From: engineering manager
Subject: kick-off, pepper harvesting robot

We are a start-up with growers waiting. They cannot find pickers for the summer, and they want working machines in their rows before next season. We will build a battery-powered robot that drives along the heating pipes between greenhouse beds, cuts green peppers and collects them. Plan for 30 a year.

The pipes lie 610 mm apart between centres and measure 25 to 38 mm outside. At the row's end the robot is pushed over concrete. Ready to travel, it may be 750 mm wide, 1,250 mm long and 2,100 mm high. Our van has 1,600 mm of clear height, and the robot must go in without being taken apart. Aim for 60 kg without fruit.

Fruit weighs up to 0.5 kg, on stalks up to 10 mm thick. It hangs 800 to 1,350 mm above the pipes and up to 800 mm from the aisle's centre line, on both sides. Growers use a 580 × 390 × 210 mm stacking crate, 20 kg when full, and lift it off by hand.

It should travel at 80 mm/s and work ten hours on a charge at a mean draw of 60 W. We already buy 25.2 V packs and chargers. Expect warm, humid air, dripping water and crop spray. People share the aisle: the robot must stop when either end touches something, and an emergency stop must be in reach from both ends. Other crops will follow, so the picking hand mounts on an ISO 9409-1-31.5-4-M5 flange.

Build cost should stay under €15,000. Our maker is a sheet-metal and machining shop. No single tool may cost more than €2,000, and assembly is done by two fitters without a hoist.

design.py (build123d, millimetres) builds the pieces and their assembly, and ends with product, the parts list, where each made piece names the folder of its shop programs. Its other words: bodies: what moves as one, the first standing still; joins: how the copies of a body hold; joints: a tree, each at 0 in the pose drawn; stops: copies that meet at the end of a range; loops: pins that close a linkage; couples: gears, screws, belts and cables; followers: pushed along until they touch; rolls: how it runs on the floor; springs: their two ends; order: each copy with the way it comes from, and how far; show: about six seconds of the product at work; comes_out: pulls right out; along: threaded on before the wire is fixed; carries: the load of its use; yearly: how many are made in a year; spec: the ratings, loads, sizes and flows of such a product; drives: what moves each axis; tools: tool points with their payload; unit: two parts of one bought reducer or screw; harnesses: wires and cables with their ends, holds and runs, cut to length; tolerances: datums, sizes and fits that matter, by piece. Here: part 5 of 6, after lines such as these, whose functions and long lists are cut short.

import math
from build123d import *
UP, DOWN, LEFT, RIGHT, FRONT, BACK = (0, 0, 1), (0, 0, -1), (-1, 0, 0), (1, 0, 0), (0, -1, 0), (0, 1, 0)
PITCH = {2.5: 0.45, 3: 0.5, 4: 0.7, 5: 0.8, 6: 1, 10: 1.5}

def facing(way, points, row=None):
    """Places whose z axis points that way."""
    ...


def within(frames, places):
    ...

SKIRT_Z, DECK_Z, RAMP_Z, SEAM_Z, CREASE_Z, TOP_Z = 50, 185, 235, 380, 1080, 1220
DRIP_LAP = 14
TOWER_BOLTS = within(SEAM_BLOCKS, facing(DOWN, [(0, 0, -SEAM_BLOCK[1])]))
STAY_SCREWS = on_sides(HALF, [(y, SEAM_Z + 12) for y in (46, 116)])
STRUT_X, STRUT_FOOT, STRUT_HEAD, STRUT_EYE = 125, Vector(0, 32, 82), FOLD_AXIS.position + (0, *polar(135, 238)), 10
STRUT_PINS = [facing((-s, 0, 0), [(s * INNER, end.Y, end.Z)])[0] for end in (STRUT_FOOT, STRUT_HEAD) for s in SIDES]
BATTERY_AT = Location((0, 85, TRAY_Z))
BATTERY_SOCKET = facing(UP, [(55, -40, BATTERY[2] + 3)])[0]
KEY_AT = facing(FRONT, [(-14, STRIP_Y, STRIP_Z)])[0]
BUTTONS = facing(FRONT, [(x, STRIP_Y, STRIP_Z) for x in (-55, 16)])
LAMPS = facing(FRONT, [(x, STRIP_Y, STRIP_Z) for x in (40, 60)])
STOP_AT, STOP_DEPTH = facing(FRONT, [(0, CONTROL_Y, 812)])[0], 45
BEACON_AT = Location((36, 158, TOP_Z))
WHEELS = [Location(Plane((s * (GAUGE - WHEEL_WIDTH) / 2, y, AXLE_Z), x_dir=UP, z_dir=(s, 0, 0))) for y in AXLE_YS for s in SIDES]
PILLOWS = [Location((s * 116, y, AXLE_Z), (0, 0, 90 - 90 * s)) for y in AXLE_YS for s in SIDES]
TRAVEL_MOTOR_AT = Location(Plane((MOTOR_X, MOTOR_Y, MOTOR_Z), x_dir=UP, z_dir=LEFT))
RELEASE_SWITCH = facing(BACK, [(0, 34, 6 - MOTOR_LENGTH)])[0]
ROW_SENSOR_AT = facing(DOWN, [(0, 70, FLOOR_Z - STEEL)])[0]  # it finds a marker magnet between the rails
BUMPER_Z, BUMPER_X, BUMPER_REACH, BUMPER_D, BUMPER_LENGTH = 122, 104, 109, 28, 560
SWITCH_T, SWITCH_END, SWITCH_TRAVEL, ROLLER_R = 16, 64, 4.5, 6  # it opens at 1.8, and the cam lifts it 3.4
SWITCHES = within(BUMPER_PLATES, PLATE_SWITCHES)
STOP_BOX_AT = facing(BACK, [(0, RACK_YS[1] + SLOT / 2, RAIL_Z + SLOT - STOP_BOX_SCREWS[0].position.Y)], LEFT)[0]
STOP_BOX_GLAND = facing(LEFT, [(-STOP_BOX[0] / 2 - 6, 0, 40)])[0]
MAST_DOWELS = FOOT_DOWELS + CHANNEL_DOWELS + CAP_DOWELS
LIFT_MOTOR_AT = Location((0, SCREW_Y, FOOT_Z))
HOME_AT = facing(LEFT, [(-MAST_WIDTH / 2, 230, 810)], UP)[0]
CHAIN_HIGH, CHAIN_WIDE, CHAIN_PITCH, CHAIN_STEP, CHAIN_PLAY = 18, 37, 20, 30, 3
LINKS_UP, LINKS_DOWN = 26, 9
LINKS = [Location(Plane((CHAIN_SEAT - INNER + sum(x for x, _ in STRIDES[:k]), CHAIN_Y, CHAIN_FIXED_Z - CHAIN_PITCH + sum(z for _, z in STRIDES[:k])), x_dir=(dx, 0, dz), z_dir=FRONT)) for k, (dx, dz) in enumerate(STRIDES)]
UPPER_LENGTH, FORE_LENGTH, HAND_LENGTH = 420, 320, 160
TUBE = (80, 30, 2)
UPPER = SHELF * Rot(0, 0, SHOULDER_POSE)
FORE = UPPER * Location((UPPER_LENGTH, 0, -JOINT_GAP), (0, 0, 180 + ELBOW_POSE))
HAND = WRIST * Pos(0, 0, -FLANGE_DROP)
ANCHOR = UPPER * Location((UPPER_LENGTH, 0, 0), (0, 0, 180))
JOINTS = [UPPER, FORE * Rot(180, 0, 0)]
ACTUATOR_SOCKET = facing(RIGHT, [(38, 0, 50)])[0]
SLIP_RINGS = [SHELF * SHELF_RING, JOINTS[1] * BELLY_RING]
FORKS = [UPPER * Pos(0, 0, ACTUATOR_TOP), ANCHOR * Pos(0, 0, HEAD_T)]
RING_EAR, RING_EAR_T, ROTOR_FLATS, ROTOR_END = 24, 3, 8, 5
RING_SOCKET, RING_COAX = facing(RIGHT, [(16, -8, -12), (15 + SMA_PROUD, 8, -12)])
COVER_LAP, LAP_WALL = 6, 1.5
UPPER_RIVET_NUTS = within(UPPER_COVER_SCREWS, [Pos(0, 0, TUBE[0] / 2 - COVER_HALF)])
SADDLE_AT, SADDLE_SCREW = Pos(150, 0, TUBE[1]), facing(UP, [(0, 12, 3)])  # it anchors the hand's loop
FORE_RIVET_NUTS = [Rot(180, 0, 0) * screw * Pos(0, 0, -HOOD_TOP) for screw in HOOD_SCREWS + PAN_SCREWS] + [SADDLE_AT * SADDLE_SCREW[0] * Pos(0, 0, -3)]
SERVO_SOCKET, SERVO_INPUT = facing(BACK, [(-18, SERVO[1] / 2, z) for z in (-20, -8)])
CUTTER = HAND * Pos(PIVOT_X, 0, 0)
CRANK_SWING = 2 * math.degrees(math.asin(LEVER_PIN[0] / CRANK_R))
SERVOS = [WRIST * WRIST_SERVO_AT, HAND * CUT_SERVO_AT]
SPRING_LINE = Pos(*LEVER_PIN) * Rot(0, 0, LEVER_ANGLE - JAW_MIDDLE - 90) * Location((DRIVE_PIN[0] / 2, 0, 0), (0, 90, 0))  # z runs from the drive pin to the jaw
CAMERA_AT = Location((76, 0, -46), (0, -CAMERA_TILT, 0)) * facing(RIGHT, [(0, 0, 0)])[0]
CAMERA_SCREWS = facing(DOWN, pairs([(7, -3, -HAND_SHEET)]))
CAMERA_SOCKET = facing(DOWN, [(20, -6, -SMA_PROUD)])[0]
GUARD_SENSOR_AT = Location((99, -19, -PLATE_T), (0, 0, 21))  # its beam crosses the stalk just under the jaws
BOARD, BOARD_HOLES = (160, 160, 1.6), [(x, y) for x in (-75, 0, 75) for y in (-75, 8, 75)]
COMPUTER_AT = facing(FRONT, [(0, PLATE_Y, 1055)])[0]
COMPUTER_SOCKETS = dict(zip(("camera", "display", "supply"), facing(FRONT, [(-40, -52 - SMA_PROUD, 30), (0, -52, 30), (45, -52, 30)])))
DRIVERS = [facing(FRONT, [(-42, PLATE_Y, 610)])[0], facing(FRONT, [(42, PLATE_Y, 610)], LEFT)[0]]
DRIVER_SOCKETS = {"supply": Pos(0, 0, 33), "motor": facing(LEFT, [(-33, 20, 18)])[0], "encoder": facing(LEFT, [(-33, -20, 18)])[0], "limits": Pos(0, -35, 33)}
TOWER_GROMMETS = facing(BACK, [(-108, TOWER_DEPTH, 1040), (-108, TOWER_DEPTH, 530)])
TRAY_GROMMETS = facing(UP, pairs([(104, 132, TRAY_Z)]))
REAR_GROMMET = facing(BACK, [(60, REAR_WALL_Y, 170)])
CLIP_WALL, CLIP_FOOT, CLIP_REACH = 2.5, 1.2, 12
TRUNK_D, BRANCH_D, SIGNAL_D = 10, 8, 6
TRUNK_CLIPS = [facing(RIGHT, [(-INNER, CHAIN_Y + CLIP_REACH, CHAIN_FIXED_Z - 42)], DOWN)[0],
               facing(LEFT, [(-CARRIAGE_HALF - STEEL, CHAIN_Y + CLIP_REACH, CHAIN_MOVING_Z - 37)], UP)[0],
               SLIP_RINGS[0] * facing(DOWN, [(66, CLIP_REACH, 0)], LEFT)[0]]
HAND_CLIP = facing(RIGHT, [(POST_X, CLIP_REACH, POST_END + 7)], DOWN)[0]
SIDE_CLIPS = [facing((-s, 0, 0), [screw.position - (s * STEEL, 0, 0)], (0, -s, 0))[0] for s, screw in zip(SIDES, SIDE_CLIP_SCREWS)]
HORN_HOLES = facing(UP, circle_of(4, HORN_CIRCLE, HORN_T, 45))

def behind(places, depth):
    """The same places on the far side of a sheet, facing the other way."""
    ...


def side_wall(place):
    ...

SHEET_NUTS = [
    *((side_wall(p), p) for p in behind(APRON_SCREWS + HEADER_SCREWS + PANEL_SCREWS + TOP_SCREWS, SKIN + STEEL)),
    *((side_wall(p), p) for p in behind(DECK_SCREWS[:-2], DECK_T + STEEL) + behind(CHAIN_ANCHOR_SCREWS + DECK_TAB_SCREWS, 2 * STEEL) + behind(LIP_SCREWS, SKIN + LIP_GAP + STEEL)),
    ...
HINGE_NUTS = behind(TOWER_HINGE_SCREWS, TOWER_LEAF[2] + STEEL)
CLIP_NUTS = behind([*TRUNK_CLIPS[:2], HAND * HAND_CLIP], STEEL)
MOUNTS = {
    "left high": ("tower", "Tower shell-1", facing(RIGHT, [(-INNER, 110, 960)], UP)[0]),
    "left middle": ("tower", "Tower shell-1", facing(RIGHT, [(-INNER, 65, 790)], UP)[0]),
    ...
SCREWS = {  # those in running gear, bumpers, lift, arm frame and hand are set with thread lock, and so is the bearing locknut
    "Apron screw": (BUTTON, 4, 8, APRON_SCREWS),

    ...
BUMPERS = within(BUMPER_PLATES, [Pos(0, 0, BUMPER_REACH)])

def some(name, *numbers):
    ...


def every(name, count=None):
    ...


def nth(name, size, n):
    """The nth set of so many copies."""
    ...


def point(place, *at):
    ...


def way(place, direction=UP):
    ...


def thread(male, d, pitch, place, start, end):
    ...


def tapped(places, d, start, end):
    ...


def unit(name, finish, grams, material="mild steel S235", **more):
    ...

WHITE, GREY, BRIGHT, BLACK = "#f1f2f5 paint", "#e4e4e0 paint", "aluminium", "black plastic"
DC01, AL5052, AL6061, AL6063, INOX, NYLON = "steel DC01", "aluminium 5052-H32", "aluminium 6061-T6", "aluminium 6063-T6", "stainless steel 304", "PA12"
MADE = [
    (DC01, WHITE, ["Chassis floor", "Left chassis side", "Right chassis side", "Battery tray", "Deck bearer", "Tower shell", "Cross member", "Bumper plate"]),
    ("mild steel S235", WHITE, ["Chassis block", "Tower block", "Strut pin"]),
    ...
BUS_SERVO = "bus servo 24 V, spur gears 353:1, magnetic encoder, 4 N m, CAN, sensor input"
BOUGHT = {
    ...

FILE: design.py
    "Bus servo": unit(BUS_SERVO, BLACK, 76, AL6061), "Bus servo horn": unit(BUS_SERVO, BRIGHT, 6, AL6061, threads=tapped(HORN_HOLES, 2.5, 0, 6)),
    "Wrist bearing outer ring": {"bought": "BEARING 6804"}, "Wrist bearing inner ring": {"bought": "BEARING 6804"},
    "Wrist pin": unit("hardened dowel pin ISO 8734 3 m6 x 10", "steel", 0.5, "bearing steel 100Cr6"), "Coupler bush": unit("polymer plain bush 3 x 4.5 x 5", "dark grey plastic", 0.1, "acetal (POM)"),
    "Hand camera": unit("sealed close-range stereo depth camera, GMSL, powered over its coax, 12 V 1.5 W", "white plastic", 60, AL6061, threads=tapped(CAMERA_SCREWS, 3, 2, 8)),
    "Guard sensor": unit("photoelectric sensor with potted lead, IP67, NPN, 10 to 30 V", BLACK, 12, "PA6"),
    "Cutter bush": unit("polymer plain bush 20 x 22 x 8", "dark grey plastic", 1, "acetal (POM)"),
    "Wrist lug": unit("round spacer 6 x 6 for M3, stainless", "stainless steel", 1, INOX), "Wrist stop pin": {"bought": "ISO2338 5x16"}, "Crank dowel": {"bought": "ISO2338 2x8"},
    "Crank pin": unit("low-head shoulder screw 5 x 3, M4, stainless", "stainless steel", 2, INOX, threads=[thread(True, 4, PITCH[4], Location(), 0, 4)]),
    "Thrust washer": unit("PTFE-lined bronze thrust washer 8 x 17 x 1", "bronze", 1.4, "phosphor bronze"),
    "Disc spring": unit("disc spring DIN 2093 C 16, 16 x 8.2 x 0.4, stainless, 120 N as fitted", "stainless steel", 0.5, "spring steel", flexible=True),
    "Pivot washer": unit("large washer ISO 7093 M4, stainless", "stainless steel", 0.8, INOX),
    "Spring guide": unit("flat head rivet DIN 7338 A 4 x 15, stainless", "stainless steel", 1.8, INOX),
}
PIECES = {name: {"folder": name.lower().replace(" ", "_"), "material": material, "finish": finish} for material, finish, names in MADE for name in names}
PIECES |= BOUGHT | {name: {"bought": f"{standard} M{d}x{length}", "finish": "stainless steel"} for name, (standard, d, length, _) in SCREWS.items()}


def axle_body(n):
    ends = (2 * n - 1, 2 * n)
    return [f"Axle-{n}", *(c for name in ("Wheel screw", "Wheel sleeve") for c in nth(name, 8, n)),
            *(c for name in ("Wheel", "Wheel hub", "Hub set screw", "Pillow bearing insert", "Insert set screw") for c in some(name, *ends))]


def bumper_body(n):
    return [f"Bumper tube-{n}", *(c for name in ("Bumper rod", "Bumper stem", "Stem cam", "Cam screw", "Tube bolt", "Tube nut", "Tube end cap", "Stem screw", "Stem bolt") for c in nth(name, 2, n))]


def hub_side(n):
    return [f"{name}-{n}" for name in ("Joint hub", "Joint seal", "Joint bearing inner ring", "Joint actuator output")] + nth("Hub screw", 6, n)


def housing_side(n):
    return [f"{name}-{n}" for name in ("Joint housing", "Joint bearing outer ring", "Joint actuator")] + nth("Actuator screw", 6, n)


MOUNT_NAMES = {key: f"Tie mount-{n}" for n, key in enumerate(MOUNTS, 1)}
RIVET_NUTS = {"Upper arm tube-1": every("Rivet nut", 6), "Forearm tube-1": some("Rivet nut", *range(7, 16))}
BODIES = {
    "chassis": ["Chassis floor-1"],
    "tower": [*(f"{name}-1" for name in ("Tower shell", "Front panel", "Top cover", "Top seal", "Drip strip", "Control gasket", "Control plate", "Button strip", "Display", "Display glass", "Key switch",
                                         "Key switch nut", "Run lamp", "Fault lamp", "Emergency stop button", "Stop button nut", "Beacon", "Electronics plate", "Power board", "Vision computer",
                                         "Arm grommet", "Lift grommet", "Mast spine", "Mast channel", "Mast foot", "Mast cap", "Cover strip", "Foot cover", "Clip nut", "Trunk clip", "Clip screw",
                                         "Lift rail", "Lift motor", "Lift home switch", "Chain anchor", "Chain guard")),
              *(c for name, count in (("Cross member", 3), ("Tower block", 4), ("Upper trim", 4), ("Upper tower leaf", 2), ("Control plate nut", 4), ("Push button", 2), ("Panel nut", 5), ("Servo driver", 2),
                                      ("Fold stay", 2), ("Stay pin", 2), ("Stay washer", len(STAY_SCREWS)), ("Mast cover", 2),
                                      ("Standoff", len(BOARD_HOLES)), ("Mast dowel", len(MAST_DOWELS)), ("Screw bearing outer ring", 3), ("Bearing retainer", 2), ("Lift buffer", 2), ("Chain nut", 2)) for c in every(name, count)),
              *(c for name in ("Panel screw", "Top screw", "Member screw", "Control plate screw", "Display screw", "Mast bolt", "Spine screw", "End block screw", "Rail screw", "Retainer screw", "Strip screw",
                               "Lip screw", "Stay screw", "Foot cover screw", "Mast cover screw",
                               "Lift motor screw", "Home switch screw", "Chain foot screw", "Chain anchor screw", "Guard screw", "Plate screw", "Unit screw", "Board screw") for c in every(name)),
              *(f"Sheet nut-{n}" for n, (_, place) in enumerate(SHEET_NUTS, 1) if place.position.Z > SEAM_Z), *nth("Tower hinge screw", 4, 2), *nth("Hinge nut", 4, 2), *nth("Strut clip", 2, 2)],
    **{f"tower bolt {n}": [f"Tower bolt-{n}"] for n in range(1, 5)},
    **{f"{name.lower()} {n}": [f"{name}-{n}"] for name in ("Gas strut", "Gas strut rod") for n in (1, 2)},
    "release spindle": ["Brake release hub-1", "Brake release spindle-1", "Release screw-1"],
    "front wheels": axle_body(1) + ["Axle pulley-1", "Pulley set screw-1"],
    "rear wheels": axle_body(2),
    "travel shaft": ["Travel motor shaft-1", "Motor pulley-1", "Pulley set screw-2"],
    "front bumper": bumper_body(1),
    "rear bumper": bumper_body(2),
    **{f"plunger {n}": [f"Bumper switch plunger-{n}"] for n in range(1, 5)},
    "flap": ["Battery flap-1", "Handle-1", *every("Flap hinge leaf", 2), *every("Flap nut", 4), *every("Flap leaf screw"), *every("Flap handle screw")],
    "lift screw": ["Ball screw-1", "Coupling-1", "Lift motor rotor-1", "Bearing spacer-1", "Bearing locknut-1", "Screw seal-1", *every("Screw bearing inner ring", 3)],
    "carriage": ["Slider-1", "Ball nut-1", "Carriage plate-1", "Shoulder shelf-1", "Chain arm-1", "Chain nut-3", "Chain nut-4", "Stop pin-1", "Stop pin-2", *every("Lift rail block", 2), *hub_side(1),
                 "Slip ring-1", *nth("Slip ring screw", 2, 1), "Clip nut-2", *some("Trunk clip", 2, 3), *some("Clip screw", 2, 3),
                 *(c for name in ("Slider screw", "Nut flange screw", "Carriage screw", "Shelf screw", "Chain arm screw", "Chain head screw") for c in every(name))],
    "upper arm": ["Upper arm tube-1", "Elbow anchor-1", "Upper arm cover-1", "Stop pin-3", "Stop pin-5", *every("Upper arm cap", 2), *housing_side(1), *hub_side(2),
                  *every("Slip ring rotor", 2), *every("Rotor fork", 2), *RIVET_NUTS["Upper arm tube-1"], *(c for name in ("Fork screw", "Upper tube screw", "Upper cover screw", "Arm cap screw") for c in every(name))],
    "forearm": ["Forearm tube-1", "Wrist housing-1", "Wrist ring-1", "Bus servo-1", "Elbow bowl-1", "Forearm hood-1", "Forearm pan-1", "Stop pin-4", *every("Wrist bearing outer ring", 2), *housing_side(2),
                "Slip ring-2", *nth("Slip ring screw", 2, 2), "Tie saddle-1", "Saddle screw-1", *every("Wrist lug", 2), *every("Wrist lug screw"),
                *RIVET_NUTS["Forearm tube-1"], *every("Servo screw", 4), *(c for name in ("Fore tube screw", "Bowl screw", "Hood screw", "Pan screw", "Wrist ring screw") for c in every(name))],
    "hand": ["Hand plate-1", "Wrist shaft-1", "Wrist coupler-1", "Bus servo horn-1", "Flange dowel-1", "Hand cup-1", "Camera bracket-1", "Cable post-1", "Hand camera-1", "Guard sensor-1", "Bus servo-2",
             "Cutter bush-1", "Anvil-1", "Jaw pad-1", "Wrist stop pin-1", "Pivot pin-1", "Thrust washer-1", "Disc spring-1", "Pivot washer-1", "Pivot screw-1", *every("Wrist bearing inner ring", 2), *nth("Servo screw", 4, 2),
             *every("Wrist pin", 4), *every("Coupler bush", 2), "Signal clip-2", "Clip nut-3", "Clip screw-4",
             *(c for name in ("Coupler screw", "Flange screw", "Anvil screw", "Camera screw", "Hand bracket screw", "Sensor screw", "Cup screw") for c in every(name))],
    "crank": ["Cutter crank-1", "Bus servo horn-2", "Crank pin-1", *every("Crank dowel", 2), *every("Crank screw")],
    "link": ["Cutter link-1"],
    "blade": ["Blade-1", "Drive pin-1", "Drive pin screw-1"],
    "jaw": ["Moving jaw-1", "Jaw pad-2"],
    "spring guide": ["Spring guide-1", "Jaw spring-1"],
}
for key, (body, _, _) in MOUNTS.items():
    BODIES[body].append(MOUNT_NAMES[key])
LINK_NAMES = ["Energy chain end-1", *every("Energy chain link", len(LINKS) - 2), "Energy chain end-2"]
LINK_BODIES = ["tower", *(f"chain link {k}" for k in range(1, len(LINKS) - 1)), "carriage"]
for name, body in zip(LINK_NAMES, LINK_BODIES):
    BODIES.setdefault(body, []).append(name)

JOINS = [
    *([side, other, "weld"] for side in ("Left chassis side-1", "Right chassis side-1") for other in ("Chassis floor-1", "Battery tray-1", "Deck bearer-1")),  # MIG stitches
    *([member, "Tower shell-1", "weld"] for member in every("Cross member", 3)),  # spot welds
    *([f"{name}-{n}", wall, "weld"] for n in range(1, 5)  # the blocks are tacked while bolted in pairs
      for name, wall in (("Chassis block", side_wall(TOWER_BOLTS[n - 1])), ("Tower block", "Tower shell-1"))),
    *([f"Strut pin-{n}", side_wall(STRUT_PINS[n - 1]), "weld"] for n in (1, 2)), *([f"Stay pin-{n}", f"Fold stay-{n}", "weld"] for n in (1, 2)),
    *([f"Tube end cap-{n}", f"Bumper tube-{(n + 1) // 2}", "press"] for n in range(1, 5)),
    *([f"{name}-{n}", f"Bumper socket-{n}", "press"] for n in range(1, 5) for name in ("Bumper bush", "Stem bush")),
    *([sleeve, f"Wheel-{n}", "press"] for n in range(1, 5) for sleeve in nth("Wheel sleeve", 4, n)),
    *([trim, "Tower shell-1", "glue"] for trim in every("Upper trim", 4)),  # all trims sit on 0.5 foam tape, which lets the PVC grow; drawn without it
    ["Lower trim-1", "Left chassis side-1", "glue"], ["Lower trim-2", "Right chassis side-1", "glue"],
    ["Top seal-1", "Top cover-1", "glue"], ["Drip strip-1", "Front panel-1", "glue"], ["Control gasket-1", "Control plate-1", "glue"],

    *([nut, sheet, "press"] for name, sheet in (("Control plate nut", "Front panel-1"), ("Header nut", "Flap header-1"), ("Flap nut", "Battery flap-1"), ("Bracket nut", "Motor bracket-1")) for nut in every(name, 4)),
    *([f"Sheet nut-{n}", sheet, "press"] for n, (sheet, _) in enumerate(SHEET_NUTS, 1)),
    *([f"Hinge nut-{n}", side_wall(place), "press"] for n, place in enumerate(HINGE_NUTS, 1)),
    *([f"Clip nut-{n}", sheet, "press"] for n, sheet in enumerate(("Chain anchor-1", "Chain arm-1", "Cable post-1"), 1)),
    *([f"Chain nut-{n}", "Chain anchor-1" if n < 3 else "Chain arm-1", "press"] for n in range(1, 5)),
    *([standoff, "Electronics plate-1", "press"] for standoff in every("Standoff", len(BOARD_HOLES))),
    *([standoff, f"Bumper plate-{n}", "press"] for n in (1, 2) for standoff in nth("Switch standoff", 4, n)),
    *([dowel, "Mast spine-1", "press"] for dowel in every("Mast dowel", len(MAST_DOWELS))),
    *([nut, tube, "crimp"] for tube, nuts in RIVET_NUTS.items() for nut in nuts),  # upset behind the wall by the setting tool
    *([tube, head, "glue"] for tube, heads in (("Upper arm tube-1", ("Joint housing-1", "Elbow anchor-1")), ("Forearm tube-1", ("Joint housing-2", "Wrist housing-1"))) for head in heads),  # epoxy round the tongues
    *([MOUNT_NAMES[key], wall, "glue"] for key, (_, wall, _) in MOUNTS.items()),
    *([grommet, "Battery tray-1", "snap"] for grommet in every("Grommet", 2)),
    ["Arm grommet-1", "Tower shell-1", "snap"], ["Lift grommet-1", "Tower shell-1", "snap"], ["Rear grommet-1", "Chassis floor-1", "snap"],
    ["Battery strap-1", "Battery-1", "tie"],  # round battery and tray, pulled tight by its cam buckle
    ["Display glass-1", "Display-1", "glue"],
    ["Crate-1", "Front bar-1", "rests"], ["Crate-1", "Rear bar-1", "rests"],
    *([f"Lift buffer-{n}", f"Bearing retainer-{n}", "glue"] for n in (1, 2)),
    ["Coupling-1", "Ball screw-1", "clamp"], ["Coupling-1", "Lift motor rotor-1", "clamp"],
    ["Screw bearing inner ring-3", "Ball screw-1", "press"],
    ["Screw seal-1", "Ball screw-1", "press"], *([f"Joint seal-{n}", f"Joint hub-{n}", "press"] for n in (1, 2)),  # V-rings are stretched onto their seats
    *([f"Stop pin-{n}", seat, "glue"] for n, seat in enumerate(("Shoulder shelf-1", "Shoulder shelf-1", "Joint housing-1", "Joint housing-2", "Elbow anchor-1"), 1)),  # retaining compound
    *([pin, "Hand plate-1", "press"] for pin in ("Flange dowel-1", "Wrist stop pin-1")),  # m6 in H7, with retaining compound
    *([dowel, "Cutter crank-1", "press"] for dowel in every("Crank dowel", 2)), ["Pivot pin-1", "Hand plate-1", "press"],
    *([f"Wrist pin-{n}", "Wrist shaft-1" if n < 3 else "Bus servo horn-1", "press"] for n in range(1, 5)),  # m6 in H7, with retaining compound
    *([bush, "Wrist coupler-1", "press"] for bush in every("Coupler bush", 2)),
    ["Cutter bush-1", "Hand plate-1", "press"],  # shut in between servo and crank
    ["Jaw pad-1", "Hand plate-1", "glue"], ["Jaw pad-2", "Moving jaw-1", "glue"],
]


def hinge(name, on, moves, at, axis=UP, **more):
    return {"name": name, "type": "hinge", "on": on, "moves": moves, "at": at, "axis": axis, **more}


def slide(name, on, moves, at, axis, travel):
    return {"name": name, "type": "slide", "on": on, "moves": moves, "at": at, "axis": axis, "range": travel}


def chain_bend(pin, lift=0):
    """The angle at a pin of the cable chain; the bend rolls on by one link for two pitches of lift."""
    first = LINKS_UP + round(lift / (2 * CHAIN_PITCH))
    return CHAIN_STEP if first <= pin < first + 180 // CHAIN_STEP else 0


UNBOLTED = {f"tower bolt {n}": 360 * 41 for n in range(1, 5)}
CHAIN_HINGES = [hinge(f"chain pin {k}", LINK_BODIES[k - 1], LINK_BODIES[k], point(LINKS[k]), BACK, range=[-CHAIN_PLAY - chain_bend(k), CHAIN_STEP + CHAIN_PLAY - chain_bend(k)], limp=True)
                for k in range(1, len(LINKS) - 1)]

# ---------------------------------------------------------------- one picking cycle
STOWED = {"lift": 0, "shoulder": 0, "elbow": 0, "wrist": 0, "cutter": 0}
AT_ROW = {"lift": -200, "shoulder": 38, "elbow": -95, "wrist": -35, "cutter": CRANK_SWING}
AT_FRUIT = AT_ROW | {"shoulder": 58, "elbow": -130, "wrist": -20}
OVER_CRATE = {"lift": -520, "shoulder": -55, "elbow": -45, "wrist": 30, "cutter": 0}
ROLLING_PINS = range(LINKS_UP + OVER_CRATE["lift"] // (2 * CHAIN_PITCH), LINKS_UP + 180 // CHAIN_STEP)


def glide(start, end, seconds):
    """A move of lift and arm, link by link as the cable chain rolls."""
    count, moves = abs(end["lift"] - start["lift"]) // (2 * CHAIN_PITCH), []
    for k in range(1, count + 1):
        pose = {joint: start[joint] + (end[joint] - start[joint]) * k / count for joint in end}
        pose |= {f"chain pin {pin}": chain_bend(pin, pose["lift"]) - chain_bend(pin) for pin in ROLLING_PINS}
        moves.append({"move": pose, "seconds": seconds / count, "steady": True})
    return moves


# ---------------------------------------------------------------- order of assembly
def put(what, source=None, travel=60, then=(), **more):
    step = {"put": [what] if isinstance(what, str) else what, **more}
    if then:
        return step | {"path": [[travel * v for v in source], *then]}
    return step | {"from": source, "travel": travel} if source else step


def along(names, places, travel, then=()):
    """One step for each direction in which these copies come in."""
    groups = {}
    for name, place in zip(names, places):
        groups.setdefault(tuple(way(place)), []).append(name)
    return [put(group, source, travel, then) for source, group in groups.items()]


def drive(name, *numbers, travel=0, then=()):
    _, _, length, places = SCREWS[name]
    numbers = numbers or range(1, len(places) + 1)
    return along(some(name, *numbers), [places[n - 1] for n in numbers], travel or length + 4, then)


def stick(wall, travel=15, then=()):
    keys = [key for key in MOUNTS if MOUNTS[key][1] == wall]
    return along([MOUNT_NAMES[key] for key in keys], [MOUNTS[key][2] for key in keys], travel, then)


def clinch(sheet, *then):  # nuts that the press can't reach on the bent piece go into the flat blank
    nuts = [(f"Sheet nut-{n}", place) for n, (wall, place) in enumerate(SHEET_NUTS, 1) if wall == sheet]
    nuts += [(f"Hinge nut-{n}", place) for n, place in enumerate(HINGE_NUTS, 1) if side_wall(place) == sheet]
    return [put(sheet), *along(*zip(*nuts), 20, then)]


def group(name, *steps):
    return {"group": name, "steps": list(steps)}


def bearing(kind, n):
    return [f"{kind} bearing outer ring-{n}", f"{kind} bearing inner ring-{n}"]


def bumper_steps(n, out, inward, *covers):
    two, four = (lambda name: nth(name, 2, n)), range(4 * n - 3, 4 * n + 1)
    return [
        *(group(f"stem {k}", put(f"Bumper rod-{k}"), put(f"Bumper stem-{k}", out, 80), *drive("Stem screw", k), *drive("Stem bolt", k)) for k in (2 * n - 1, 2 * n)),
        group(f"bumper {n}", put(f"Bumper plate-{n}"), put(some("Switch standoff", *four), out, 20), put(two("Bumper socket"), out), *drive("Socket screw", *four), put(two("Bumper bush"), out), put(two("Stem bush"), out),
              put(two("Bumper spring"), out), *(put(f"@stem {k}", out, 80) for k in (2 * n - 1, 2 * n)), put(two("Stem cam"), inward, 30), *drive("Cam screw", 2 * n - 1, 2 * n),
              *(put([f"Bumper switch-{k}", f"Bumper switch plunger-{k}"], inward, 30) for k in (2 * n - 1, 2 * n)), *drive("Switch screw", *four)),
        put(f"@bumper {n}", out), *drive("Bumper plate screw", *range(6 * n - 5, 6 * n + 1)), *covers,
        put(f"Bumper tube-{n}", out), *drive("Tube bolt", 2 * n - 1, 2 * n), put(two("Tube nut"), DOWN, 20),
        *along(two("Tube end cap"), within([BUMPERS[n - 1]], facing(LEFT, [(0, 0, 0)]) + facing(RIGHT, [(0, 0, 0)])), 20)]


def slip_ring_steps(n):
    return [put([f"Slip ring-{n}", f"Slip ring rotor-{n}"], DOWN, 110), *drive("Slip ring screw", 2 * n - 1, 2 * n, travel=40), put(f"Rotor fork-{n}", UP, 20), *drive("Fork screw", 2 * n - 1, 2 * n)]


def joint_steps(n):
    inward, outward = way(JOINTS[n - 1]), way(JOINTS[n - 1], DOWN)
    return [put(f"Joint housing-{n}"), put(f"Stop pin-{n + 2}", outward, 20), put(bearing("Joint", n), inward, 30),
            put([f"Joint actuator-{n}", f"Joint actuator output-{n}"], inward), *drive("Actuator screw", *range(6 * n - 5, 6 * n + 1))]


OUT_AT_TOP, OUT_AT_FRONT, UNDER_TRAY = [(0, 0, 400)], [(0, -300, 0)], [(0, 200, 0), (0, 0, 400)]


def stay_steps(n, inward):
    further = [60 * v for v in inward]
    return [group(f"stay {n}", put(f"Fold stay-{n}"), put(f"Stay pin-{n}", inward, 20)),
            put([*nth("Stay washer", 2, n), f"Stay washer-{4 + n}"], inward, 60, OUT_AT_FRONT), put(f"@stay {n}", inward, 60, OUT_AT_FRONT), *drive("Stay screw", 2 * n - 1, 2 * n),
            put(f"Stay nut-{n}", inward, 60, OUT_AT_FRONT), *drive("Stay clamp screw", n),
            put([f"Gas strut-{n}", f"Gas strut rod-{n}"], inward, 14, [(0, 0, 140), further, *OUT_AT_FRONT]),
            put(f"Strut clip-{n}", FRONT, 15, [further, (0, 0, BUMPER_Z - STRUT_FOOT.Z), *OUT_AT_FRONT]), put(f"Strut clip-{n + 2}", FRONT, 15, [further, *OUT_AT_FRONT])]


ORDER = [
    group("left side", *clinch("Left chassis side-1", (100, 0, 0)), put("Strut pin-1", RIGHT)), group("right side", *clinch("Right chassis side-1", (-100, 0, 0)), put("Strut pin-2", LEFT)),
    group("bearer", *clinch("Deck bearer-1", (0, 0, -30))), group("tray", *clinch("Battery tray-1", (0, 40, 0))),
    *clinch("Chassis floor-1", (0, 0, 150)),
    put("@left side", LEFT), put("@tray", RIGHT, 300), put("@bearer", RIGHT, 300), put("@right side", RIGHT), *drive("Tray screw"),
    put(every("Chassis block", 4), UP),
    *(put(f"Grommet-{n}", UP, 25, [(x, 0, 0), *OUT_AT_TOP]) for n, x in ((1, 60), (2, -60))), put("Rear grommet-1", BACK, 15), *stick("Battery tray-1", 200),
    *stick("Chassis floor-1", 300, OUT_AT_TOP), *stick("Left chassis side-1", 80, OUT_AT_TOP), *stick("Right chassis side-1", 80, OUT_AT_TOP),
    put("Handle-2", LEFT), put("Handle-3", RIGHT), *drive("Side handle screw", travel=80, then=UNDER_TRAY),
    put("Row end sensor-1", DOWN, 40), put("Panel nut-6", UP, 40, UNDER_TRAY),
    *(put([f"Pillow block-{n}", f"Pillow bearing insert-{n}"], path=[(-place.position.X, 0, 3), (0, 100 if n < 3 else 0, 10), (0, 0, 250)]) for n, place in enumerate(PILLOWS, 1)),
    put(every("Pillow washer", 8), DOWN, 20), *drive("Pillow bolt"),
    put("Axle pulley-1", BACK, 100, OUT_AT_TOP), put("Travel belt-1", in_place="threaded"), put(every("Axle", 2), RIGHT, 500),
    *(step for n, place in enumerate(PILLOWS, 1) for step in drive("Insert set screw", n, travel=40, then=[(-place.position.X, 0, 0), *OUT_AT_TOP])), *drive("Pulley set screw", 1),
    group("travel drive", put("Motor bracket-1"), put(every("Bracket nut", 4), UP, 80), put(["Travel motor-1", "Travel motor shaft-1", "Brake release hub-1"], RIGHT, 90), *drive("Travel motor screw"), put("Motor pulley-1", LEFT), *drive("Pulley set screw", 2)),
    put("@travel drive", path=[(30, 0, 0), (0, 150, 0), (-45, 0, 0), (0, 0, 200)]), *drive("Bracket screw"), put("Brake release spindle-1", RIGHT), *drive("Release screw", travel=150, then=[(-60, 0, 0), *OUT_AT_TOP]),
    *(group(f"wheel {n}", put(f"Wheel-{n}"), put(nth("Wheel sleeve", 4, n), way(place))) for n, place in enumerate(WHEELS, 1)),
    *along(every("Wheel hub", 4), WHEELS, 80), *drive("Hub set screw"), *(put(f"@wheel {n}", way(place), 70) for n, place in enumerate(WHEELS, 1)),
    *drive("Wheel screw"),
    *(group(f"member {n}", *clinch(f"Cross member-{n}", (0, 20, 0))) for n in (1, 2, 3)),
    group("tower", *clinch("Tower shell-1", (0, 0, 900)), *(put(f"@member {n}", path=[(0, -10, 0), (0, 0, 900)]) for n in (1, 2, 3)), *drive("Member screw"),
          put(every("Tower block", 4), DOWN), *stick("Tower shell-1", 80, [(0, 0, 900)])),
    put("@tower", UP), *(put([f"Lower tower leaf-{n}", f"Upper tower leaf-{n}"], BACK) for n in (1, 2)), *drive("Tower hinge screw"),
    *(step for n, place in enumerate(TOWER_BOLTS, 1) for step in drive("Tower bolt", n, then=[(-place.position.X, 0, 0), *OUT_AT_FRONT])),
    *stay_steps(1, RIGHT), *stay_steps(2, LEFT),
    group("spine", put("Mast spine-1"), put(every("Mast dowel", len(MAST_DOWELS)), BACK, 15)),
    group("screw", put(["Ball screw-1", "Ball nut-1"]), put("Slider-1", UP, 400), *drive("Nut flange screw"),
          put("Screw seal-1", DOWN, 80), put("Lift buffer-1", DOWN, 80), put("Bearing retainer-1", DOWN, 80), put("Lift buffer-2", UP), put("Bearing retainer-2", UP),
          put(bearing("Screw", 2), DOWN, 70), put(bearing("Screw", 1), DOWN, 70), put("Mast foot-1", DOWN, 90), put(bearing("Screw", 3), UP, 20), put("Mast cap-1", UP, 20), *drive("Retainer screw"),
          put("Bearing spacer-1", DOWN, 80), put("Bearing locknut-1", DOWN, 80), put("Coupling-1", DOWN), put(["Lift motor-1", "Lift motor rotor-1"], DOWN), *drive("Lift motor screw")),
    group("lift", put("Mast channel-1"), put("Lift rail-1", BACK, 80), *drive("Rail screw"), put(every("Lift rail block", 2), UP, 400), put("@screw", BACK, 90), *drive("Slider screw"),
          put("@spine", FRONT), *drive("Spine screw"), *drive("End block screw"), put("Mast cover-1", LEFT), put("Mast cover-2", RIGHT), *drive("Mast cover screw"),
          put("Cover strip-1", BACK), *drive("Strip screw"), put("Foot cover-1", BACK), *drive("Foot cover screw"), put("Lift home switch-1", LEFT), *drive("Home switch screw"), *stick("Mast foot-1")),
    put("@lift", BACK), *drive("Mast bolt"),
    group("electronics", *clinch("Electronics plate-1"), put(every("Standoff", len(BOARD_HOLES)), BACK, 15), put("Power board-1", FRONT), *drive("Board screw"), put(["Vision computer-1", *every("Servo driver", 2)], FRONT), *drive("Unit screw"),
          *stick("Electronics plate-1")),
    put("@electronics", FRONT, 200), *drive("Plate screw"), put("Lift grommet-1", BACK, 15),
    *along(["Signal clip-1", "Branch clip-1"], SIDE_CLIPS, 60, OUT_AT_TOP), *drive("Side clip screw"), *along(every("Side clip nut", 2), SIDE_CLIPS, 60, OUT_AT_TOP),
    *bumper_steps(1, FRONT, BACK, put("Apron-1", FRONT, 130), *drive("Apron screw")), *bumper_steps(2, BACK, FRONT),
    group("carriage", put("Shoulder shelf-1"), put(some("Stop pin", 1, 2), UP, 20), put("Carriage plate-1", UP), *drive("Shelf screw")),
    put("@carriage", BACK), *drive("Carriage screw"), put("Chain guard-1", LEFT), *drive("Guard screw", 3, 4),
    group("chain", *clinch("Chain anchor-1", (0, 40, 0)), put([*some("Chain nut", 1, 2), "Clip nut-1"], LEFT, 10), put(LINK_NAMES[0], RIGHT, 110), *drive("Chain foot screw", travel=110),
          *(put(link, in_place="opened") for link in LINK_NAMES[1:]),  # the chain comes with its links snapped together
          put("Chain arm-1", RIGHT), put([*some("Chain nut", 3, 4), "Clip nut-2"], RIGHT, 10), *drive("Chain head screw", travel=25, then=[(0, -100, 0)])),
    put("@chain", LEFT, 5, [(0, 150, 0), (-200, 0, 0)]), *drive("Chain anchor screw"), *drive("Chain arm screw"), *drive("Guard screw", 1, 2),
    group("wrist", put("Wrist shaft-1"), put(some("Wrist pin", 1, 2), UP, 20), put("Wrist ring-1", UP), put(bearing("Wrist", 2), UP), put(bearing("Wrist", 1), UP),
          put("Wrist coupler-1", UP), *drive("Coupler screw"), put(every("Coupler bush", 2), UP, 20)),
    group("wrist servo", put(["Bus servo-1", "Bus servo horn-1"]), put(some("Wrist pin", 3, 4), DOWN, 20)),
    group("forearm", *joint_steps(2), put("Forearm tube-1", way(FORE, RIGHT)), put("Wrist housing-1", way(FORE, RIGHT)), *drive("Fore tube screw"),
          *along(RIVET_NUTS["Forearm tube-1"], within(JOINTS[1:], FORE_RIVET_NUTS), 70), put("Tie saddle-1", DOWN), *drive("Saddle screw"), *stick("Forearm tube-1"),
          put("@wrist", DOWN), *drive("Wrist ring screw"), put(every("Wrist lug", 2), DOWN), *drive("Wrist lug screw"),
          put("@wrist servo", UP), *drive("Servo screw", 1, 2, 3, 4),  # its pins centre the servo on the shaft before its screws are tightened
          put("Forearm hood-1", UP), *drive("Hood screw")),
    group("arm", *joint_steps(1), put("Upper arm tube-1", way(UPPER, RIGHT)), put("Elbow anchor-1", way(UPPER, RIGHT)), *drive("Upper tube screw"), *stick("Upper arm tube-1"),
          *along(RIVET_NUTS["Upper arm tube-1"], within(JOINTS[:1], UPPER_RIVET_NUTS), 70), put("Stop pin-5", DOWN, 20), put("Joint hub-2", DOWN), put("Joint seal-2", DOWN), put("@forearm", DOWN), *drive("Hub screw", *range(7, 13)),
          *slip_ring_steps(2)),
    put("Joint hub-1", UP), put("Joint seal-1", UP), put("@arm", path=[(0, 0, 24), (0, 200, 0)]), *drive("Hub screw", *range(1, 7), travel=50), *slip_ring_steps(1), put("Arm grommet-1", BACK, 15),
    *(step for n, then in ((1, ()), (2, [(0, 80, 0), (-300, 0, 0)]), (3, ()))
      for step in (put(f"Trunk clip-{n}", way(TRUNK_CLIPS[n - 1]), 20, then), *drive("Clip screw", n, travel=20, then=then))),
    group("blade", put("Blade-1"), put("Drive pin-1", DOWN), *drive("Drive pin screw")),
    group("jaw spring", put("Spring guide-1"), put("Jaw spring-1", way(CUTTER * SPRING_LINE), 20)),
    group("post", put("Cable post-1"), put("Clip nut-3", way(CLIP_NUTS[2]), 10)),
    group("hand", put("Hand plate-1"), put(["Flange dowel-1", "Wrist stop pin-1", "Pivot pin-1", "Cutter bush-1"], UP, 20), put(["Bus servo-2", "Bus servo horn-2"], DOWN), *drive("Servo screw", 5, 6, 7, 8),
          put("Guard sensor-1", DOWN), *drive("Sensor screw"), put("Camera bracket-1", DOWN), *drive("Hand bracket screw", 1, 2), put("Hand camera-1", way(HAND * CAMERA_AT), 10, [(0, 0, -60)]), *drive("Camera screw"),
          put("@post", DOWN), *drive("Hand bracket screw", 3, 4), put("Cutter crank-1", UP), *drive("Crank screw"), put(every("Crank dowel", 2), UP, 20),  # a hand reamer runs on into the horn first
          put("Jaw pad-1", UP), put("Moving jaw-1", UP), put("Jaw pad-2", UP), put("@jaw spring", way(CUTTER * SPRING_LINE, DOWN), 6.5, [(0, 0, 30)]), put("Anvil-1", UP), *drive("Anvil screw"),
          put("Cutter link-1", UP), put("Crank pin-1", UP), put("@blade", UP), put("Thrust washer-1", UP), put("Disc spring-1", UP), put("Pivot washer-1", UP), *drive("Pivot screw")),
    put("Elbow bowl-1", way(FORE, LEFT), 120), *drive("Bowl screw"),
    put("Forearm pan-1", DOWN, 120), *drive("Pan screw", travel=80), put("@hand", DOWN), *drive("Flange screw"),
    put("Signal clip-2", way(HAND * HAND_CLIP), 20), *drive("Clip screw", 4), put("Hand cup-1", DOWN, 40, [way(HAND, (-130, 0, 0))]), *drive("Cup screw"),
    put("Upper arm cover-1", UP, 120), *drive("Upper cover screw"),
    *(put(f"Upper arm cap-{n}", way(end, LEFT), COVER_LAP + 1, OUT_AT_TOP) for n, end in enumerate((UPPER, ANCHOR), 1)), *drive("Arm cap screw"),
    group("rack", put("Deck-1"), put(every("Rack post", 4), UP), *drive("Post screw"), put(every("Rack rail", 2), UP), put(["Front bar-1", "Rear bar-1"], UP), *drive("Rack screw"),
          put(every("Rack upright", 2), UP), put("Rear bar-2", UP), put("Slot nut-1", LEFT, 100), put("Slot nut-2", RIGHT, 100), *drive("Upright screw"), *drive("End bar screw"), put("Left crate guide-1", DOWN), put("Right crate guide-1", DOWN), *drive("Guide screw"),
          put(every("Crate ramp", 2), UP), *drive("Ramp screw", travel=40), put("Rear stop box-1", BACK, 90), *drive("Stop box screw"), put("Emergency stop button-2", BACK)),
    put("@rack", UP, 20, [(0, 40, 0), (0, 0, 100)]), *drive("Deck screw"), *drive("Deck tab screw"),
    group("top", put("Top cover-1"), put("Top seal-1", DOWN, 30), put("Beacon-1", UP), put("Panel nut-5", DOWN, 20)), put("@top", FRONT, 200), *drive("Top screw"), *drive("Lip screw"),
    group("controls", put("Control plate-1"), put("Control gasket-1", BACK), put(["Display-1", "Display glass-1"], FRONT), *drive("Display screw"), put("Button strip-1", FRONT),
          put(["Key switch-1", *every("Push button", 2), "Run lamp-1", "Fault lamp-1", "Emergency stop button-1"], FRONT), put([*every("Panel nut", 4), "Key switch nut-1", "Stop button nut-1"], BACK, 40)),
    group("panel", put("Front panel-1"), put([*every("Control plate nut", 4), "Drip strip-1"], BACK, 10)), put("@panel", DOWN, DRIP_LAP, OUT_AT_FRONT), *drive("Panel screw"), put("@controls", FRONT), *drive("Control plate screw"),
    put("Battery-1", path=[(0, 0, 15), (0, -200, 0)]), put("Battery strap-1", in_place="tied"),
    group("flap", put("Battery flap-1"), put(every("Flap nut", 4), BACK, 10), put("Handle-1", FRONT), *drive("Flap handle screw"),
          *(put([f"Fixed hinge leaf-{n}", f"Flap hinge leaf-{n}"], FRONT) for n in (1, 2)), *drive("Flap leaf screw"), put("Flap header-1", BACK), put(every("Header nut", 4), BACK, 10), *drive("Fixed leaf screw")),
    put("@flap", FRONT), *drive("Header screw"),
    put(["Upper trim-1", "Upper trim-4", "Lower trim-1"], LEFT, 20), put(["Upper trim-2", "Upper trim-3", "Lower trim-2"], RIGHT, 20),
    put("Crate-1", UP, 100),
]


# ---------------------------------------------------------------- wiring
# Battery, 21 to 29.4 V, fused at 15 A in the pack -> braided lead -> power board J1. The key switch closes relay K1.
# VB, after K1: vision computer 0.6 A (J5); through 0.3 A, as AUX24, the lamps (J6, J9), the sensors and switches (J7, J8, J12) and the relay coils.
# The home and row end sensors conduct until they see their mark, so a broken wire stops the axis. Nothing starts while the travel brake is released by hand (J12).
# VM, after a precharge resistor that K4 bridges, and the force-guided relays K2 and K3 in series: lift driver 5 A peak (J2), travel driver 2.5 A peak (J3),
#   and shoulder and elbow, 4.8 A peak on a 5 A fuse (J4). Each driver reads its motor's encoder and feeds its power-off brake.
# HAND24, 24 V from a converter on VM, fused at 2 A (J4): wrist and cutter servos, 1.2 A; the cutter's servo feeds and reads the guard sensor.
# Stop: each button has two contacts; one opens K2's plus, the other K3's minus. The board sees both and brakes all axes by their motors;
#   both relays fall 0.3 s later whatever it does, and it starts again only if both have fallen.
# Bumpers: the switches of each carry the coil of a relay (K5, K6) in the travel driver's supply, which falls in 15 ms and takes the brake's power with it.
#   The board also halts arm and lift, and drops K2 at once if that supply stays up. While the start button is held, K7 bridges both relays and the robot backs off;
#   the driver's limit input (J11) still bars the way toward the pressed bumper.
# From the computer: display 0.2 A by USB, hand camera 0.13 A over its coax. One CAN bus, a twisted pair throughout, links the computer, the board and all drives.
def header(ref, **more):
    return {"board": "Power board-1", "ref": ref, **more}


def plug(on, by, place, **more):
    return {"on": on, "by": by, "at": point(place), "out": way(place), "row": way(place, RIGHT), **more}


def lead(on, at, out, by="lead", row=None, **more):
    return plug(on, by, facing(out, [at], row)[0], **more)


def lugs(on, place, depth, by="solder"):
    return plug(on, by, behind([place], depth)[0], pitch=5)


def ties(across, *keys):
    return {key: {"tie": MOUNT_NAMES[key], "at": point(MOUNTS[key][2], 0, 0, 5.2 + across / 2), "along": way(MOUNTS[key][2], RIGHT)} for key in keys}


def clipped(clip, place, d, **more):
    return {"by": clip, "at": point(place, 0, -CLIP_REACH, CLIP_WALL + d / 2), "along": way(place, RIGHT), **more}


def covered(cover, *via):
    return {"via": list(via), "cover": cover}


def bus(rail, start, end, size, amps, start_pins=(1, 2, 3, 4)):
    """Supply pair and CAN pair, to pins 1 to 4 of a unit."""
    cores = ((rail, f"{size} red", amps), ("GND", f"{size} black", amps), ("CANH", "AWG26 yellow", 0.05), ("CANL", "AWG26 green", 0.05))
    return [[name, f"{start}.{pin}", f"{end}.{k}", f"{kind} silicone", load] for k, (pin, (name, kind, load)) in enumerate(zip(start_pins, cores), 1)]


def signals(*wires):
    return [[name, start, end, f"AWG26 {colour} silicone", 0.05] for name, start, end, colour in wires]


def motor_wiring(name, amps):
    phases = [[f"{name}_{phase}", f"power.{k}", f"motor.{k}", f"AWG20 {colour} silicone", amps] for k, (phase, colour) in enumerate(zip("UVW", ("blue", "violet", "grey")), 1)]
    cores = [[f"{name}_ENC_{line}", str(k), str(k), colour, 0.05] for k, (line, colour) in enumerate(zip(("5V", "0V", "A", "B"), ("brown", "white", "yellow", "green")), 1)]
    return (phases + signals((f"{name}_BRAKE+", "power.4", "motor.4", "orange"), (f"{name}_BRAKE-", "power.5", "motor.5", "white")),
            [{"kind": "4x0.14 screened cable", "d": 4.4, "from": "feedback", "to": "encoder", "cores": cores}])


def driver_plugs(n):
    return {end: plug(f"Servo driver-{n}", by, DRIVERS[n - 1] * DRIVER_SOCKETS[key]) for end, by, key in (("power", "Micro-Fit 2x3", "motor"), ("feedback", "JST XH 4", "encoder"))}


def switch_terminals(n):
    place = SWITCHES[n - 1]
    return lead(f"Bumper switch-{n}", point(place, SWITCH_END, 0, 0), way(place, RIGHT), "screw", UP, pitch=3)


def feed(rail, start, end, start_pin, end_pin):
    """A supply of the arm and its return, on neighbouring pins."""
    size, amps = {"VM_ARM": ("AWG20", 3), "HAND24": ("AWG24", 1.2)}[rail]
    return [[name, f"{start}.{start_pin + k}", f"{end}.{end_pin + k}", f"{size} {colour} PTFE", amps] for k, (name, colour) in enumerate(((rail, "red"), ("GND", "black")))]


def can_pair(start, end, start_pin, end_pin, kind="cable"):
    cores = [[name, str(start_pin + k), str(end_pin + k), colour, 0.05] for k, (name, colour) in enumerate((("CANH", "yellow"), ("CANL", "green")))]
    return {"kind": f"1x2x0.14 screened twisted-pair {kind}", "d": 2.9, "from": start, "to": end, "cores": cores}


def hand_cable(start, end, first_pin, mm2, d, amps):
    cores = (("HAND24", "brown", amps), ("GND", "white", amps), ("CANH", "yellow", 0.05), ("CANL", "green", 0.05))
    return {"kind": f"2x2x{mm2} screened twisted-pair robot cable", "d": d, "from": start, "to": end, "cores": [[name, str(pin), str(pin), *core] for pin, (name, *core) in enumerate(cores, first_pin)]}


def coax(start, end, size="RG174", d=2.8):
    return {"kind": f"high-flex coax, {size} size", "d": d, "from": start, "to": end, "amps": 0.13}


def ring_plugs(n):
    return {end: plug(f"Slip ring-{n}", by, SLIP_RINGS[n - 1] * place) for end, by, place in (("ring", "Micro-Fit 2x3", RING_SOCKET), ("ring coax", "SMA", RING_COAX))}


def rotor_leads(n, out, other):
    """A slip ring's rotor comes with leads, whose plugs meet those of the other in the middle of the upper arm."""
    ends = {"rotor": lead(f"Slip ring rotor-{n}", point(FORKS[n - 1], 0, 0, ROTOR_END), UP)}
    for end, by, y in (("plug", "Micro-Fit 2x3", 8), ("coax plug", "SMA", -8)):
        ends[end] = plug("Upper arm tube-1", by, UPPER * facing(out, [(UPPER_LENGTH / 2, y, TUBE[1] + 8)])[0], mates=f"{other}.{end}")
    return ends


def hand_plug(out, other):
    return plug("Forearm tube-1", "Micro-Fit 2x2", JOINTS[1] * facing(out, [(100, -6, TUBE[1] + 8)])[0], mates=f"{other}.plug")


LIFT_WIRES, LIFT_CABLES = motor_wiring("LIFT", 4.2)
TRAVEL_WIRES, TRAVEL_CABLES = motor_wiring("TRAVEL", 1.5)
HARNESSES = [
    {"name": "Battery lead", "after": "@electronics",
     "ends": {"board": header("J1"), "battery": plug("Battery-1", "XT60", BATTERY_AT * BATTERY_SOCKET)},
     "holds": ties(8, "battery high", "battery middle", "battery low", "battery foot"),
     "runs": [covered("braid", "board", 125, "battery high", 150, "battery middle", 185, "battery low", 195, "battery foot", 165, "battery")],
     "wires": [["GND", "board.1", "battery.1", "AWG14 black silicone", 10], ["VBAT", "board.2", "battery.2", "AWG14 red silicone", 10]]},
    *({"name": f"{name} driver supply", "after": "@electronics",
       "ends": {"board": header(ref, keyed="numbered sleeve; both have one pin order"), "driver": plug(f"Servo driver-{n}", "Micro-Fit 2x2", DRIVERS[n - 1] * DRIVER_SOCKETS["supply"], keyed="numbered sleeve")},
       "runs": [covered("twisted", "board", 240, "driver")], "wires": bus(f"VM_{name.upper()}", "board", "driver", size, amps)}
      for n, name, ref, size, amps in ((1, "Lift", "J2", "AWG18", 4.2), (2, "Travel", "J3", "AWG20", 1.5))),
    {"name": "Travel limits", "after": "@electronics",
     "ends": {"board": header("J11"), "driver": plug("Servo driver-2", "JST PH 2", DRIVERS[1] * DRIVER_SOCKETS["limits"])},
     "runs": [covered("sleeve", "board", 225, "driver")], "wires": signals(("FRONT_CLEAR", "board.1", "driver.1", "orange"), ("REAR_CLEAR", "board.2", "driver.2", "violet"))},
    {"name": "Computer supply", "after": "@electronics",
     "ends": {"board": header("J5"), "computer": plug("Vision computer-1", "JST XH 4", COMPUTER_AT * COMPUTER_SOCKETS["supply"])},
     "runs": [covered("twisted", "board", 125, "computer")], "wires": bus("PC24", "board", "computer", "AWG22", 0.6)},
    {"name": "Lift", "after": "@electronics",
     "ends": {**driver_plugs(1), "board": header("J8"), "switch": lead("Lift home switch-1", point(HOME_AT, -16, 0, 4), DOWN),
              "motor": lead("Lift motor-1", point(LIFT_MOTOR_AT, -28, 0, -80), LEFT), "encoder": lead("Lift motor-1", point(LIFT_MOTOR_AT, -28, 0, -112), LEFT)},
     "holds": {**ties(8, "lift"), **ties(3, "mast", "home"), "fork": {"at": point(TOWER_GROMMETS[1], 0, 0, 20), "along": BACK}},
     "runs": [covered("sleeve", "motor", 145, [-85, 245, 580], "fork"), ["encoder", 110, "fork"], covered("sleeve", "switch", 90, "mast", 215, [-70, 240, 620], "fork"), covered("braid", "fork", 105, point(TOWER_GROMMETS[1]), "lift"),
              covered("sleeve", "lift", 165, [-120, 80, 590], "power"), ["lift", 150, [-112, 70, 565], "feedback"], covered("sleeve", "lift", 285, [-133, 85, 600], "home", 135, "board")],
     "wires": LIFT_WIRES + signals(("AUX24", "board.1", "switch.1", "brown"), ("GND", "board.2", "switch.2", "blue"), ("HOME", "board.3", "switch.3", "black")), "cables": LIFT_CABLES},
    {"name": "Travel", "after": "@electronics",
     "ends": {**driver_plugs(2), "motor": lead("Travel motor-1", point(TRAVEL_MOTOR_AT, 0, 29, -85), BACK), "encoder": lead("Travel motor-1", point(TRAVEL_MOTOR_AT, 0, 26, -115), BACK),
              "release": lead("Travel motor-1", point(TRAVEL_MOTOR_AT * RELEASE_SWITCH), BACK), "board": header("J12")},
     "holds": {"drive floor": clipped("Branch clip-1", SIDE_CLIPS[1], BRANCH_D), **ties(8, "drive low", "drive middle", "drive high"), **ties(2.5, "release high")},
     "runs": [covered("sleeve", "motor", 185, [85, 375, 130], "drive floor"), ["encoder", 150, [105, 362, 128], "drive floor"], covered("sleeve", "release", 130, [115, 355, 128], "drive floor"),
              covered("braid", "drive floor", 305, point(TRAY_GROMMETS[1]), "drive low", 230, "drive middle", 51, "drive high"),
              covered("sleeve", "drive high", 90, "power"), ["drive high", 135, "feedback"], covered("sleeve", "drive high", 165, "release high", 145, "board")],
     "wires": TRAVEL_WIRES + signals(("AUX24", "board.1", "release.1", "red"), ("BRAKE_SET", "release.2", "board.3", "yellow")), "cables": TRAVEL_CABLES},
    {"name": "Chassis", "after": "@electronics",
     "ends": {"board": header("J7"), **{f"switch {n}": switch_terminals(n) for n in range(1, 5)}, "row": lead("Row end sensor-1", point(ROW_SENSOR_AT, 0, 0, -35), UP),
              "stop": plug("Rear stop box-1", "screw", STOP_BOX_AT * STOP_BOX_GLAND, pitch=1.5, after="@rack")},  # on through the gland to the button's terminals
     "holds": {**ties(6.5, "left middle", "left waist", "left low", "left foot", "left centre", "left rear", "rear wall"), **ties(2.5, "front wall"), "left front": clipped("Signal clip-1", SIDE_CLIPS[0], SIGNAL_D),
               "fork": {"at": point(TRAY_GROMMETS[0], 0, 0, -12), "along": UP}},
     "runs": [covered("braid", "board", 130, "left middle", 180, "left waist", 195, "left low", 235, [-95, 120, 410], "left foot", 125, point(TRAY_GROMMETS[0]), "fork"),
              covered("braid", "fork", 190, "left front", 230, "left centre", 270, "left rear", 135, "rear wall"), covered("sleeve", "fork", 170, "row"),
              covered("sleeve", "fork", 160, "front wall"), ["front wall", 110, "switch 1"], ["front wall", 130, [-15, 40, 135], "switch 2"], ["rear wall", 130, [-15, 835, 140], "switch 3"], ["rear wall", 110, "switch 4"],
              ["rear wall", 305, point(REAR_GROMMET[0], 0, 0, -10), point(REAR_GROMMET[0], 0, 0, 20), point(STOP_BOX_AT * STOP_BOX_GLAND, 0, 0, 20), "stop"]],
     "wires": signals(("AUX24", "board.1", "row.1", "brown"), ("GND", "board.6", "row.2", "blue"), ("ROW_END", "board.4", "row.3", "black"),
                      ("AUX24", "board.2", "switch 1.1", "red"), ("FRONT_HALF", "switch 1.2", "switch 2.1", "orange"), ("FRONT_CLEAR", "switch 2.2", "board.5", "orange"),
                      ("AUX24", "board.3", "switch 3.1", "red"), ("REAR_HALF", "switch 3.2", "switch 4.1", "violet"), ("REAR_CLEAR", "switch 4.2", "board.7", "violet")),
     "cables": [{"kind": "4x0.14 cable", "d": 3.9, "from": "board", "to": "stop",
                 "cores": [["STOP_A1", "9", "1", "brown", 0.05], ["STOP_A", "11", "2", "white", 0.05], ["STOP_B1", "8", "3", "yellow", 0.05], ["K3_LOW", "10", "4", "green", 0.05]]}]},
    {"name": "Arm trunk", "after": "Rotor fork-1",
     "ends": {"board": header("J4"), "computer": plug("Vision computer-1", "SMA", COMPUTER_AT * COMPUTER_SOCKETS["camera"]), **ring_plugs(1)},
     "holds": {**ties(10.3, "left high"), **{key: clipped(f"Trunk clip-{n}", TRUNK_CLIPS[n - 1], TRUNK_D) for n, key in enumerate(("chain fixed", "chain moving", "shelf"), 1)}},
     "runs": [["board", 245, "left high"], ["computer", 175, [-85, 110, 915], "left high"], covered("braid", "left high", 195, point(TOWER_GROMMETS[0]), "chain fixed"),
              {"via": ["chain fixed", 835, "chain moving"], "chain": True}, covered("braid", "chain moving", 195, [-56, 215, 1400], [-52, 255, 1382], "shelf"),
              ["shelf", 44, "ring"], ["shelf", 35, "ring coax"]],
     "cables": [{"kind": "2x0.5 robot cable", "d": 5, "from": "board", "to": "ring", "cores": [["VM_ARM", "1", "1", "brown", 3], ["GND", "2", "2", "blue", 3]]},
                hand_cable("board", "ring", 3, 0.25, 4.7, 1.2), coax("computer", "ring coax")]},
    {"name": "Shoulder", "after": "Rotor fork-1",
     "ends": {**rotor_leads(1, LEFT, "Elbow"), "shoulder": plug("Joint actuator-1", "Micro-Fit 2x4", JOINTS[0] * ACTUATOR_SOCKET)}, "holds": ties(6, "upper root"),
     "runs": [["rotor", 165, point(UPPER, 30, 0, 92), "upper root"], ["shoulder", 170, "upper root"], ["upper root", 75, "plug"], ["upper root", 70, "coax plug"]],
     "wires": feed("VM_ARM", "rotor", "shoulder", 1, 1) + feed("VM_ARM", "shoulder", "plug", 5, 1) + feed("HAND24", "rotor", "plug", 3, 3),
     "cables": [can_pair("rotor", "shoulder", 5, 3), can_pair("shoulder", "plug", 7, 5), coax("rotor", "coax plug")]},
    {"name": "Elbow", "after": "Rotor fork-1",
     "ends": rotor_leads(2, RIGHT, "Shoulder"), "holds": ties(6, "upper end"),
     "runs": [["rotor", 155, point(ANCHOR, 30, 0, 52), "upper end"], ["upper end", 75, "plug"], ["upper end", 70, "coax plug"]],
     "wires": feed("VM_ARM", "plug", "rotor", 1, 1) + feed("HAND24", "plug", "rotor", 3, 3), "cables": [can_pair("plug", "rotor", 5, 5), coax("coax plug", "rotor")]},

    {"name": "Forearm", "after": "@arm",
     "ends": {"ring": ring_plugs(2)["ring"], "elbow": plug("Joint actuator-2", "Micro-Fit 2x4", JOINTS[1] * ACTUATOR_SOCKET), "plug": hand_plug(LEFT, "Hand"),
              "wrist": plug("Bus servo-1", "JST PHD 2x4", SERVOS[0] * SERVO_SOCKET, after="@wrist servo")},  # plugged with the rest, before the hood goes on
     "holds": ties(5.5, "forearm"),
     "runs": [["ring", 140, point(JOINTS[1], 62, 5, 66), "elbow"], covered("sleeve", "ring", 125, point(JOINTS[1], 75, 20, 62), "forearm", 200, point(FORE, 185, -43, -36), point(FORE, 235, -45, -34), point(FORE, 280, -44, -20), "wrist"),
              covered("sleeve", "forearm", 110, point(JOINTS[1], 88, 30, 42), point(JOINTS[1], 70, 12, 40), "plug")],
     "wires": feed("VM_ARM", "ring", "elbow", 1, 1) + feed("HAND24", "ring", "wrist", 3, 1) + feed("HAND24", "wrist", "plug", 5, 1),
     "cables": [can_pair("ring", "elbow", 5, 3), can_pair("ring", "wrist", 5, 3), can_pair("wrist", "plug", 7, 3)]},
    {"name": "Hand", "after": "@arm",
     "ends": {"plug": hand_plug(RIGHT, "Forearm"), "ring coax": ring_plugs(2)["ring coax"],
              "cutter": plug("Bus servo-2", "JST PHD 2x4", SERVOS[1] * SERVO_SOCKET, after="@hand"), "camera": plug("Hand camera-1", "SMA", HAND * CAMERA_AT * CAMERA_SOCKET, after="@hand")},
     "holds": {"saddle": {"tie": "Tie saddle-1", "at": point(JOINTS[1] * SADDLE_AT, 0, 0, 8.5), "along": way(FORE, RIGHT)},
               "post": clipped("Signal clip-2", HAND * HAND_CLIP, SIGNAL_D, after="@hand")},
     "runs": [["plug", 43, "saddle"], ["ring coax", 135, point(JOINTS[1], 75, -6, 72), "saddle"],
              covered("black spiral", "saddle", 316, *(point(FORE, x, 0, z) for x, z in ((203, -55), (205, -110), (210, -165), (258, -202), (300, -180))), "post"),
              ["post", 95, "camera"], ["post", 85, "cutter"]],
     "wires": feed("HAND24", "plug", "cutter", 1, 1),  # the wrist bends and twists the loop, so all in it is thin
     "cables": [can_pair("plug", "cutter", 3, 3, "robot cable"), coax("ring coax", "camera", "RG178", 1.8)]},
    {"name": "Guard sensor", "after": "@post",
     "ends": {"sensor": lead("Guard sensor-1", point(HAND * GUARD_SENSOR_AT, -13, 0, -7), way(HAND * GUARD_SENSOR_AT, LEFT)), "servo": plug("Bus servo-2", "JST GH 3", SERVOS[1] * SERVO_INPUT)},
     "runs": [["sensor", 90, point(HAND, 60, -30, -15), point(HAND, 26, -26, -16), "servo"]],
     "wires": signals(("HAND24", "servo.1", "sensor.1", "brown"), ("GND", "servo.2", "sensor.2", "blue"), ("GUARD", "servo.3", "sensor.3", "black"))},
    {"name": "Beacon", "after": "@top",
     "ends": {"board": header("J9"), "lamp": lead("Beacon-1", point(BEACON_AT, 0, 0, -10), DOWN)}, "holds": ties(2.5, "beacon high", "beacon low"),
     "runs": [covered("sleeve", "lamp", 150, [40, 135, 1205], "beacon high", 180, "beacon low", 160, "board")],
     "wires": signals(("AUX24", "board.1", "lamp.1", "brown"), ("BEACON", "board.2", "lamp.2", "yellow"))},
    {"name": "Panel", "after": "@top",
     "ends": {"board": header("J6"), "key": lugs("Key switch-1", KEY_AT, 30), "stop": lugs("Emergency stop button-1", STOP_AT, STOP_DEPTH, "screw"), "start": lugs("Push button-1", BUTTONS[0], 20),
              "pause": lugs("Push button-2", BUTTONS[1], 20), "run": lugs("Run lamp-1", LAMPS[0], 20), "fault": lugs("Fault lamp-1", LAMPS[1], 20)},
     "holds": {"fork": {"at": [15, 65, 845], "along": BACK}},
     "runs": [covered("spiral", "board", 150, [60, 105, 835], "fork"), *(["fork", length, end] for end, length in (("key", 65), ("stop", 55), ("start", 105), ("pause", 60), ("run", 70), ("fault", 80)))],
     "wires": signals(*((name, f"board.{2 * k + pin}", f"{end}.{pin}", colour) for k, (end, colour, names) in enumerate((
         ("key", "orange", ("KEY_FEED", "KEY_ON")), ("stop", "red", ("AUX24", "STOP_A1")), ("start", "green", ("START", "GND")),
         ("pause", "white", ("PAUSE", "GND")), ("run", "blue", ("AUX24", "RUN_LAMP")), ("fault", "yellow", ("AUX24", "FAULT_LAMP")))) for pin, name in enumerate(names, 1)),
                      ("STOP_B", "board.13", "stop.3", "violet"), ("STOP_B1", "board.14", "stop.4", "violet"))},
